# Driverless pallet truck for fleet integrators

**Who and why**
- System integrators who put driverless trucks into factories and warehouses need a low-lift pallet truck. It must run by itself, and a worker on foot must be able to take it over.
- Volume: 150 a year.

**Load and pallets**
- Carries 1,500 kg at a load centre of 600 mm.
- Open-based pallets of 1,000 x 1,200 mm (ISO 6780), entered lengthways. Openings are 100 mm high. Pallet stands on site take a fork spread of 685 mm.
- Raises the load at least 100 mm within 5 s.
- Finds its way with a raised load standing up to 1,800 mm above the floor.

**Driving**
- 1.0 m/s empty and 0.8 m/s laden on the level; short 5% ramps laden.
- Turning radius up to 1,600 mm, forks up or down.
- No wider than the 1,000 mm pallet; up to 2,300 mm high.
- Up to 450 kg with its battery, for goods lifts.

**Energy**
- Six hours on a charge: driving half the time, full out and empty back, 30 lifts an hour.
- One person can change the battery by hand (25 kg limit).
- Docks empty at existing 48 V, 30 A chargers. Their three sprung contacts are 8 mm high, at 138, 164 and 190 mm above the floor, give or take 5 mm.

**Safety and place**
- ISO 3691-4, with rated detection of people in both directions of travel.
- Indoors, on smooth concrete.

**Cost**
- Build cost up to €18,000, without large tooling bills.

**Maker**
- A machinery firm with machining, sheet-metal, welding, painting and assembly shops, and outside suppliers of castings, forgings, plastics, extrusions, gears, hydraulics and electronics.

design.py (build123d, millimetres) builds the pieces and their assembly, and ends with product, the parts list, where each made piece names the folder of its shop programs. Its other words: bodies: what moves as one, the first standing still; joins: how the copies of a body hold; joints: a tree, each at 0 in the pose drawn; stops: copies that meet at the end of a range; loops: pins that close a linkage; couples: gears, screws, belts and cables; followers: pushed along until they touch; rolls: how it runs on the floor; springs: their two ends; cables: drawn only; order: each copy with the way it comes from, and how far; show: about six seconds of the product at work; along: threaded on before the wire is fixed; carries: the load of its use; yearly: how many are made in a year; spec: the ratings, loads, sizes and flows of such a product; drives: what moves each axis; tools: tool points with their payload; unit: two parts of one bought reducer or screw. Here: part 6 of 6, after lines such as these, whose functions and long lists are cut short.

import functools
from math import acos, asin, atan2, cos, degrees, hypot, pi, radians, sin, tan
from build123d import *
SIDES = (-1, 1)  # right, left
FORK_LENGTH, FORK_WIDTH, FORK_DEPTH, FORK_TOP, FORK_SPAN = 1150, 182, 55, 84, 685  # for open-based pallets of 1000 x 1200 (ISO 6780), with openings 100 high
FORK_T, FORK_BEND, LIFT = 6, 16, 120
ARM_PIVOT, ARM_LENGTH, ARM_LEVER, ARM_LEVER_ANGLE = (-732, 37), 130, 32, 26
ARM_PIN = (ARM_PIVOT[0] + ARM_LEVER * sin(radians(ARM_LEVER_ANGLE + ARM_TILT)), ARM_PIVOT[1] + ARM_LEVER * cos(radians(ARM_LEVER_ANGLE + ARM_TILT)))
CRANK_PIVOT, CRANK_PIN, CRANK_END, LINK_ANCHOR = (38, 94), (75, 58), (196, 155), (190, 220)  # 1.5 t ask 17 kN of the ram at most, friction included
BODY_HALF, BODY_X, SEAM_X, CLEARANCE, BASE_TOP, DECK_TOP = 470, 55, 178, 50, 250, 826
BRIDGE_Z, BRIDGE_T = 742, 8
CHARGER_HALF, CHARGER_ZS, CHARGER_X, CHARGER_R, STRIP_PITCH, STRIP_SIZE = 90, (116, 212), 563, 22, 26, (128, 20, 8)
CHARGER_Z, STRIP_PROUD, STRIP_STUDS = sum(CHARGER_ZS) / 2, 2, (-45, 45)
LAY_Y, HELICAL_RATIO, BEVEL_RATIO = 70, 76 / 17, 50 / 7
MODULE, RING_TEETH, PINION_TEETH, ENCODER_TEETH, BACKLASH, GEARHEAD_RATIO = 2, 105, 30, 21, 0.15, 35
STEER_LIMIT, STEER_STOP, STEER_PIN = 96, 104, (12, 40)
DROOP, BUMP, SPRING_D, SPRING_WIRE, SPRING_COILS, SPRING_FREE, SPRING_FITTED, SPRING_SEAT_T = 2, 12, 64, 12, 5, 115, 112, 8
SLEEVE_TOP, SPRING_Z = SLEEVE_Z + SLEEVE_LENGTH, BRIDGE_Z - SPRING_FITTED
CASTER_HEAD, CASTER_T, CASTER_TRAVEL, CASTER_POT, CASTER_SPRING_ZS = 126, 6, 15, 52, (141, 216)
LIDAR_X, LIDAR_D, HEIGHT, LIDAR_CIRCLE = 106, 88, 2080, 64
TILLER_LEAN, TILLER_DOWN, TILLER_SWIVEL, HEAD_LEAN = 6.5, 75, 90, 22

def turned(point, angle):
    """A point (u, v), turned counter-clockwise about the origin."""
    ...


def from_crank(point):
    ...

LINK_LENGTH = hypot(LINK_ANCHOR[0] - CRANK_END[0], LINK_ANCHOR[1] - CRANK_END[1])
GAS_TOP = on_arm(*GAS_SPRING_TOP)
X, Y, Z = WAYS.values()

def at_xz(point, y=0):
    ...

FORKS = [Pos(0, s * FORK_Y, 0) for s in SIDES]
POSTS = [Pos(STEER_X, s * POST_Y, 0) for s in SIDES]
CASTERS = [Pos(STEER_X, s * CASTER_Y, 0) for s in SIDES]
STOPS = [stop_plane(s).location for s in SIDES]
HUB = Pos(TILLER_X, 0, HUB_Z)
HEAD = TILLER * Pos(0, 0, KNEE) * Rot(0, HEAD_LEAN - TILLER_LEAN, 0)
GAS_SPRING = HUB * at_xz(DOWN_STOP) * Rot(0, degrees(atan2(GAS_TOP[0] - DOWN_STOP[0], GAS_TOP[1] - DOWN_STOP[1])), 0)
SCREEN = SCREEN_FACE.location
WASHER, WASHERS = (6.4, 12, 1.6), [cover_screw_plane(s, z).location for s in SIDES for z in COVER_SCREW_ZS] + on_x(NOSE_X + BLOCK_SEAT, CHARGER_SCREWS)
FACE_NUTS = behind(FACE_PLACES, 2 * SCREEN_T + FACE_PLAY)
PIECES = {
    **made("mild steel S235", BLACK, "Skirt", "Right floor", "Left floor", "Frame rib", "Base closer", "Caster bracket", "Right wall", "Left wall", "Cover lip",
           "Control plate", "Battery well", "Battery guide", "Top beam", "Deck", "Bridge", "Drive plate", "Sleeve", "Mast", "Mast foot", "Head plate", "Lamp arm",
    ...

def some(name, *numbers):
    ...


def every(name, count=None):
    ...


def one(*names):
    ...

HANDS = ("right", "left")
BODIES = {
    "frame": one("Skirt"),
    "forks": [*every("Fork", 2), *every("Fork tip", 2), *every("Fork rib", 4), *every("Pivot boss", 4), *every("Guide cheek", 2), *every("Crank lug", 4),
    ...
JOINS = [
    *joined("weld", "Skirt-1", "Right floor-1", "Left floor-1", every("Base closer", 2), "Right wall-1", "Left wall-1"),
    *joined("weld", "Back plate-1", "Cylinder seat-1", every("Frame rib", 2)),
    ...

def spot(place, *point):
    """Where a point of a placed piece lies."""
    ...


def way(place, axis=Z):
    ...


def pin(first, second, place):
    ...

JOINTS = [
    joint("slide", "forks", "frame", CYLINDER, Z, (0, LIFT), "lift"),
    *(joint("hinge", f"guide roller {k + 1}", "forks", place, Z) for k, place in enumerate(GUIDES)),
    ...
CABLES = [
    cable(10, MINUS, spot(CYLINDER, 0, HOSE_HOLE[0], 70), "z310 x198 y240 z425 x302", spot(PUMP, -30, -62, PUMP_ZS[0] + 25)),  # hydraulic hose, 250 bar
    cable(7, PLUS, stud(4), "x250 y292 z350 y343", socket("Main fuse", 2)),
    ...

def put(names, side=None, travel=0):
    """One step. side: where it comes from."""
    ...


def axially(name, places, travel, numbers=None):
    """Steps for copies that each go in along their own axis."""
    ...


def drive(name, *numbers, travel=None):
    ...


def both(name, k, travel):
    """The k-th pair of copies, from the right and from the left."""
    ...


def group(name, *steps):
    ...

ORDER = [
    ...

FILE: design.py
    # Deck and mast
    put("Top beam-1", Z, 100), put(every("Beam shim", 2), -X, 100), *drive("Top beam screw"), put("Beam grommet-1", Z, 20),
    group("deck", put("Deck-1"), put(some("Clinch nut", 11, 12), -Z, 5), put("Key switch-1", Z, 50), put("Panel nut 22-6", -Z, 45)), put("@deck", Z, 80), *drive("Deck screw"),
    put("Crown back-1", Z, 200), *drive("Crown screw"),
    group("sensor head", put("Sensor head-1"), put(every("Head insert", 4), -Z, 10), put(one("Lidar base", "Lidar window", "Lidar cap"), Z, 20), *drive("Lidar screw"),
          put(every("Head standoff", 4), -Z, 20)),
    group("lamp", put("Lamp arm-1"), put(one("Lamp foot", "Lamp body", "Lamp lens"), -Z, 10), *drive("Lamp screw")),
    group("screen", put("Screen face-1"), *axially("Face nut", FACE_NUTS, 5), put("Touch screen-1", way(SCREEN, -Z), 30), *drive("Panel screw")),
    group("mast", put("Mast-1"), put("Mast foot-1", -Z, 10), put("Head plate-1", Z, 10), put(one("Long strip", "Short strip"), -X, 10), *drive("Mast strip screw"),
          put(one("Mast grommet", "Screen grommet"), X, 10), put("Head grommet-1", Z, 15), put("@lamp", -Z, 10), *drive("Lamp arm screw"), put(one("Speaker", "Radio"), Z, 10), *drive("Head unit screw"), put("@sensor head", Z, 80), *drive("Head screw")),
    put("@mast", Z, 20), *drive("Mast screw"),

    # Screen and tiller
    put("Screen case-1", X, 20), *drive("Screen case screw"), put("@screen", way(SCREEN), 40), *drive("Screen face screw"),
    group("tiller hub", put("Tiller hub-1"), put("Tiller spur-1", Y, 30)),
    group("tiller arm", put("Right arm half-1"), put("@tiller hub", Y, 30), put("Tiller tongue-1", Y, 30), put("Left arm half-1", Y, 30), *both("Tiller bush", 0, 15),
          put(one("Gas spring rod", "Gas spring barrel"), way(GAS_SPRING, -Z), 260), put("Gas spring pin-1", Y, 55)),
    put("@tiller arm", Z, 120), put("Hinge pin-1", Y, 75), put(every("Tiller stop", 2), Y, 75), put("Tiller switch-1", Y, 20), put("Switch nut-1", Y, 15),
    put("Right hub cover-1", -Y, 60), put("Left hub cover-1", Y, 60), *drive("Hub screw"),
    group("lower shell", put("Lower head shell-1"), put(one("Tiller unit", "Throttle shaft", "Belly plunger"), way(HEAD, -X), 30), *drive("Tiller unit screw")),
    group("upper shell", put("Upper head shell-1"), put(every("Tiller button", 4), way(HEAD, -X), 25), put(every("Panel nut 12", 4), way(HEAD, X), 20)),
    put("@lower shell", way(HEAD, X), 50), *drive("Tongue screw", travel=35), put("@upper shell", way(HEAD, -X), 50), *drive("Shell screw", travel=55),
    *both("Throttle wing", 0, 20), *drive("Wing screw"), put("Belly cap-1", way(HEAD), 20),

    # The cover goes on last but for the battery, and comes off by its six screws; the leads of its stop buttons and light strip unplug.
    group("cover", put("Cover-1"), put("Light strip-1", X, 40),
          *(step for k, place in enumerate(STOPS, 1) for step in (put([f"Stop collar-{k}", f"Stop button-{k}"], way(place), 55), put(f"Panel nut 22-{k}", way(place, -Z), 45)))),
    put("@cover", X, 400), *axially("Washer", WASHERS[:6], 10), *drive("Cover screw"),
    put("Battery-1", Z, 600),
]


# ---------------------------------------------------------------- the show

def swing(pivot, pin, anchor, length, side):
    """How far a lever turns, counter-clockwise, until its pin lies so far from the anchor."""
    arm, span = hypot(pin[0] - pivot[0], pin[1] - pivot[1]), hypot(anchor[0] - pivot[0], anchor[1] - pivot[1])
    opening = degrees(acos((arm ** 2 + span ** 2 - length ** 2) / (2 * arm * span)))
    start = degrees(atan2(pin[1] - pivot[1], pin[0] - pivot[0]) - atan2(anchor[1] - pivot[1], anchor[0] - pivot[0]))
    return side * opening - start


def lifted(height):
    """The lift at a height, with the bogies level on the floor."""
    crank = swing(CRANK_PIVOT, CRANK_END, (LINK_ANCHOR[0], LINK_ANCHOR[1] - height), LINK_LENGTH, -1)
    pin_now = [a + b for a, b in zip(CRANK_PIVOT, turned(from_crank(CRANK_PIN), crank))]
    arm = swing(ARM_PIVOT, ARM_PIN, pin_now, hypot(CRANK_PIN[0] - ARM_PIN[0], CRANK_PIN[1] - ARM_PIN[1]), 1)
    return {"move": {"lift": height, **{f"{hand} bogie": round(arm, 1) for hand in HANDS}}, "seconds": 0.25, "steady": True}


LIFT_STEPS = range(0, LIFT + 1, 15)

product = {
    "name": "Autonomous low-lift pallet truck, 1.5 t",
    "yearly": 150,
    "pieces": PIECES,
    "bodies": BODIES,
    "joins": JOINS,
    "joints": JOINTS,
    "loops": [*(loop for hand, fork in zip(HANDS, FORKS) for loop in (pin(f"{hand} link", f"{hand} crank", fork * at_xz(CRANK_END)), pin(f"{hand} rod", f"{hand} arm", fork * at_xz(ARM_PIN)))),
              pin("gas spring barrel", "tiller", HUB * at_xz(GAS_TOP))],
    "couples": [
        {"follows": "lay shaft", "drive": "traction", "ratio": BEVEL_RATIO, "between": one("Lay shaft", "Wheel axle"), "unit": True},
        {"follows": "traction rotor", "drive": "lay shaft", "ratio": -HELICAL_RATIO, "between": one("Input pinion", "Lay shaft"), "unit": True},
        {"follows": "steering pinion", "drive": "steering", "ratio": -RING_TEETH / PINION_TEETH, "between": one("Steering pinion", "Ring gear")},
        {"follows": "steering rotor", "drive": "steering pinion", "ratio": GEARHEAD_RATIO, "between": one("Steering rotor", "Planet carrier"), "unit": True},
        {"follows": "encoder gear", "drive": "steering", "ratio": -RING_TEETH / ENCODER_TEETH, "between": one("Encoder gear", "Ring gear")}],
    "followers": [{"joint": "tappet", "between": one("Tappet", "Tiller housing"), "toward": -1}],
    "stops": [
        {"joint": "lift", "at": 0, "between": one("Ram", "Cylinder barrel")}, {"joint": "lift", "at": LIFT, "between": one("Ram", "Cylinder barrel")},
        {"joint": "suspension", "at": -DROOP, "between": ["Sleeve-1", "Right floor-1"]}, {"joint": "suspension", "at": BUMP, "between": one("Bump tube", "Bridge")},
        *({"joint": "steering", "at": side * STEER_STOP, "between": ["Steering dog-1", f"Steering stop-{k}"]} for k, side in enumerate(SIDES, 1)),
        *({"joint": f"{hand} caster plunger", "at": at, "between": [f"Caster plunger-{k}", f"Caster plate-{k}"]} for k, hand in enumerate(HANDS, 1) for at in (0, CASTER_TRAVEL)),
        {"joint": "tiller swivel", "at": -TILLER_SWIVEL, "between": some("Swivel stop", 2, 3)}, {"joint": "tiller swivel", "at": TILLER_SWIVEL, "between": some("Swivel stop", 1, 3)},
        {"joint": "tiller pitch", "at": 0, "between": ["Right arm half-1", "Tiller stop-1"]}, {"joint": "tiller pitch", "at": TILLER_DOWN, "between": ["Right arm half-1", "Tiller stop-2"]}],
    "springs": [{"copy": "Gas spring barrel-1", "from": ["tiller foot", spot(GAS_SPRING)], "to": ["tiller", spot(HUB * at_xz(GAS_TOP))]},
                *({"copy": f"Suspension spring-{k}", "from": ["drive plate", spot(post, 0, 0, SPRING_Z)], "to": ["frame", spot(post, 0, 0, BRIDGE_Z)]} for k, post in enumerate(POSTS, 1)),
                *({"copy": f"Caster spring-{k + 1}", "from": [f"{HANDS[k]} caster plunger", spot(caster, 0, 0, CASTER_SPRING_ZS[0])], "to": ["frame", spot(caster, 0, 0, CASTER_SPRING_ZS[1])]}
                  for k, caster in enumerate(CASTERS))],
    "drives": [
        {"joint": "traction", "by": one("Traction stator", "Traction rotor"), "rated": 85, "peak": 250, "speed": 500, "brake": True, "with": "steering"},
        {"joint": "steering", "by": one("Steering stator", "Steering rotor"), "rated": 135, "peak": 400, "speed": 147},
        {"joint": "lift", "by": one("Cylinder barrel", "Ram"), "rated": 17000, "peak": 20000, "speed": 40, "brake": True}],
    "tools": [{"on": f"Fork-{k}", "at": spot(fork, -600, 0, FORK_TOP), "payload_kg": 750} for k, fork in enumerate(FORKS, 1)],
    "carries": [{"on": every("Fork", 2), "newtons": 14715}],
    "rolls": {"along": [1, 0, 0], "driven_by": "traction",
              "wheels": [["traction", "Drive tyre-1"], *([f"roller {k}", f"Roller tyre-{k}"] for k in range(1, 5)), *([f"{hand} caster wheel", f"Caster wheel-{k}"] for k, hand in enumerate(HANDS, 1))]},
    # Supply. 48 V, 50 Ah battery, 63 A slow fuse: main contactor, then traction drive (70 A peak), steering drive (35 A peak) and pump (25 A), on 10 mm2.
    # The battery's fused auxiliary pins feed the key relay, whose coil the key switch closes: with the key off nothing draws current. Behind it lie the drives' key input,
    # which precharges their link, and the converters: 24 V 10 A to the relay board, which feeds PLC, safety controller and Ethernet switch; 12 V 10 A to computer and screen.
    # The three charging strips (plus, minus, pilot) reach the battery's charge pins on 6 mm2, 30 A. Its protection board keeps them dead until the pilot meets the charger.
    # Traction motor and its encoder hang on the traction drive; steering motor, its encoder, the absolute encoder and both limit switches on the steering drive.
    # The PLC switches lamp, light strip, speaker and the low sides of pump contactor and lowering valve, and reads side buttons, lift switches, pallet sensor and tiller. CAN joins
    # it to computer, battery and drives. The five lidars, camera and radio take data and 24 V from the Ethernet switch; the attitude sensor hangs on the computer.
    # Safety. The safety controller reads, each on an input of its own: both stop buttons, the stop receiver, both corner scanners, the key's mode contacts and the second outputs of traction and
    # absolute encoder on two channels; the edge by its end resistor; the tiller switch and the tip lidars. It cuts the drives' torque and drops the board's two force-guided
    # relays, which in series feed the brake's coil (1 A), main contactor, pump contactor and lowering valve. The traction drive switches only the low side of that coil, so the
    # brake closes whatever the drive does. The relays close again only when their break contacts and the contactor's mirror contact have closed, and after a stop button,
    # the edge or a turn of the key only when a power button has been pressed.
    # Modes. The key closes one mode contact at HAND and the other at AUTOMATIC; both or neither is a stop. Neither PLC nor computer can choose the mode or mute an input.
    # HAND: the fields are off, the computer's commands are shut out, and the truck moves only while the tiller switch is made.
    # AUTOMATIC: the fields are on and the tiller stands parked, with its switch open; pulling it down stops the truck.
    # Speed. From the two encoders the safety controller itself picks the scanners' field set, and stops the truck at 0.1 m/s over that set's speed or outside its angles,
    # and when the angle differs from that of the steering motor's own encoder, which the PLC reports.
    # The brake gives 223 N m at the wheel, so the floor decides: at a friction of 0.3 the laden truck slows by 0.73 m/s2, after 0.2 s. Fields count from the truck's outline.
    #   nose first, 1 m/s empty and 0.8 laden: stops in 0.6 m, in 1.05 m if it runs away laden to 1.1 m/s; field 1.3 m
    #   tight turns, ramps and forks first, 0.3 m/s: stops on the level in 0.12 m, from 0.4 m/s in 0.19 m; field 0.6 m
    #   the last 0.6 m onto the charger, 0.1 m/s: stops in 0.03 m, within the travel of its sprung contacts; the field leaves out the charger's outline
    # No safety scanner fits a fork of 55 mm. Forks first, the monitored 0.3 m/s is the safeguard, in marked, fenced zones only (ISO 3691-4); the tip lidars are an aid.
    # In AUTOMATIC the safety controller lets the truck go forks first only while the stop receiver hears that the zone's gates are shut.
    # Once a gate has been open, its sender calls it shut only after a reset from outside, with the zone seen to be empty. The receiver can't tell whether the truck is in the zone.
    "cables": CABLES,
    "order": ORDER,
    "show": [
        {"light": True, "move": {"traction": -225}, "seconds": 1.5},
        *map(lifted, LIFT_STEPS[1:]),
        {"move": {"traction": 0}, "seconds": 1.5},
        {"move": {"steering": 60, "tiller swivel": 60, "tiller pitch": 45}, "seconds": 1.2},
        {"move": {"steering": 0, "tiller swivel": 0, "tiller pitch": 0}, "seconds": 1.2},
        *map(lifted, LIFT_STEPS[-2::-1])],
    "spec": {"size": [FORK_LENGTH + CHARGER_X + STRIP_PROUD, 2 * BODY_HALF, HEIGHT], "grams": 380000, "volts": 48, "run_hours": 6},
}
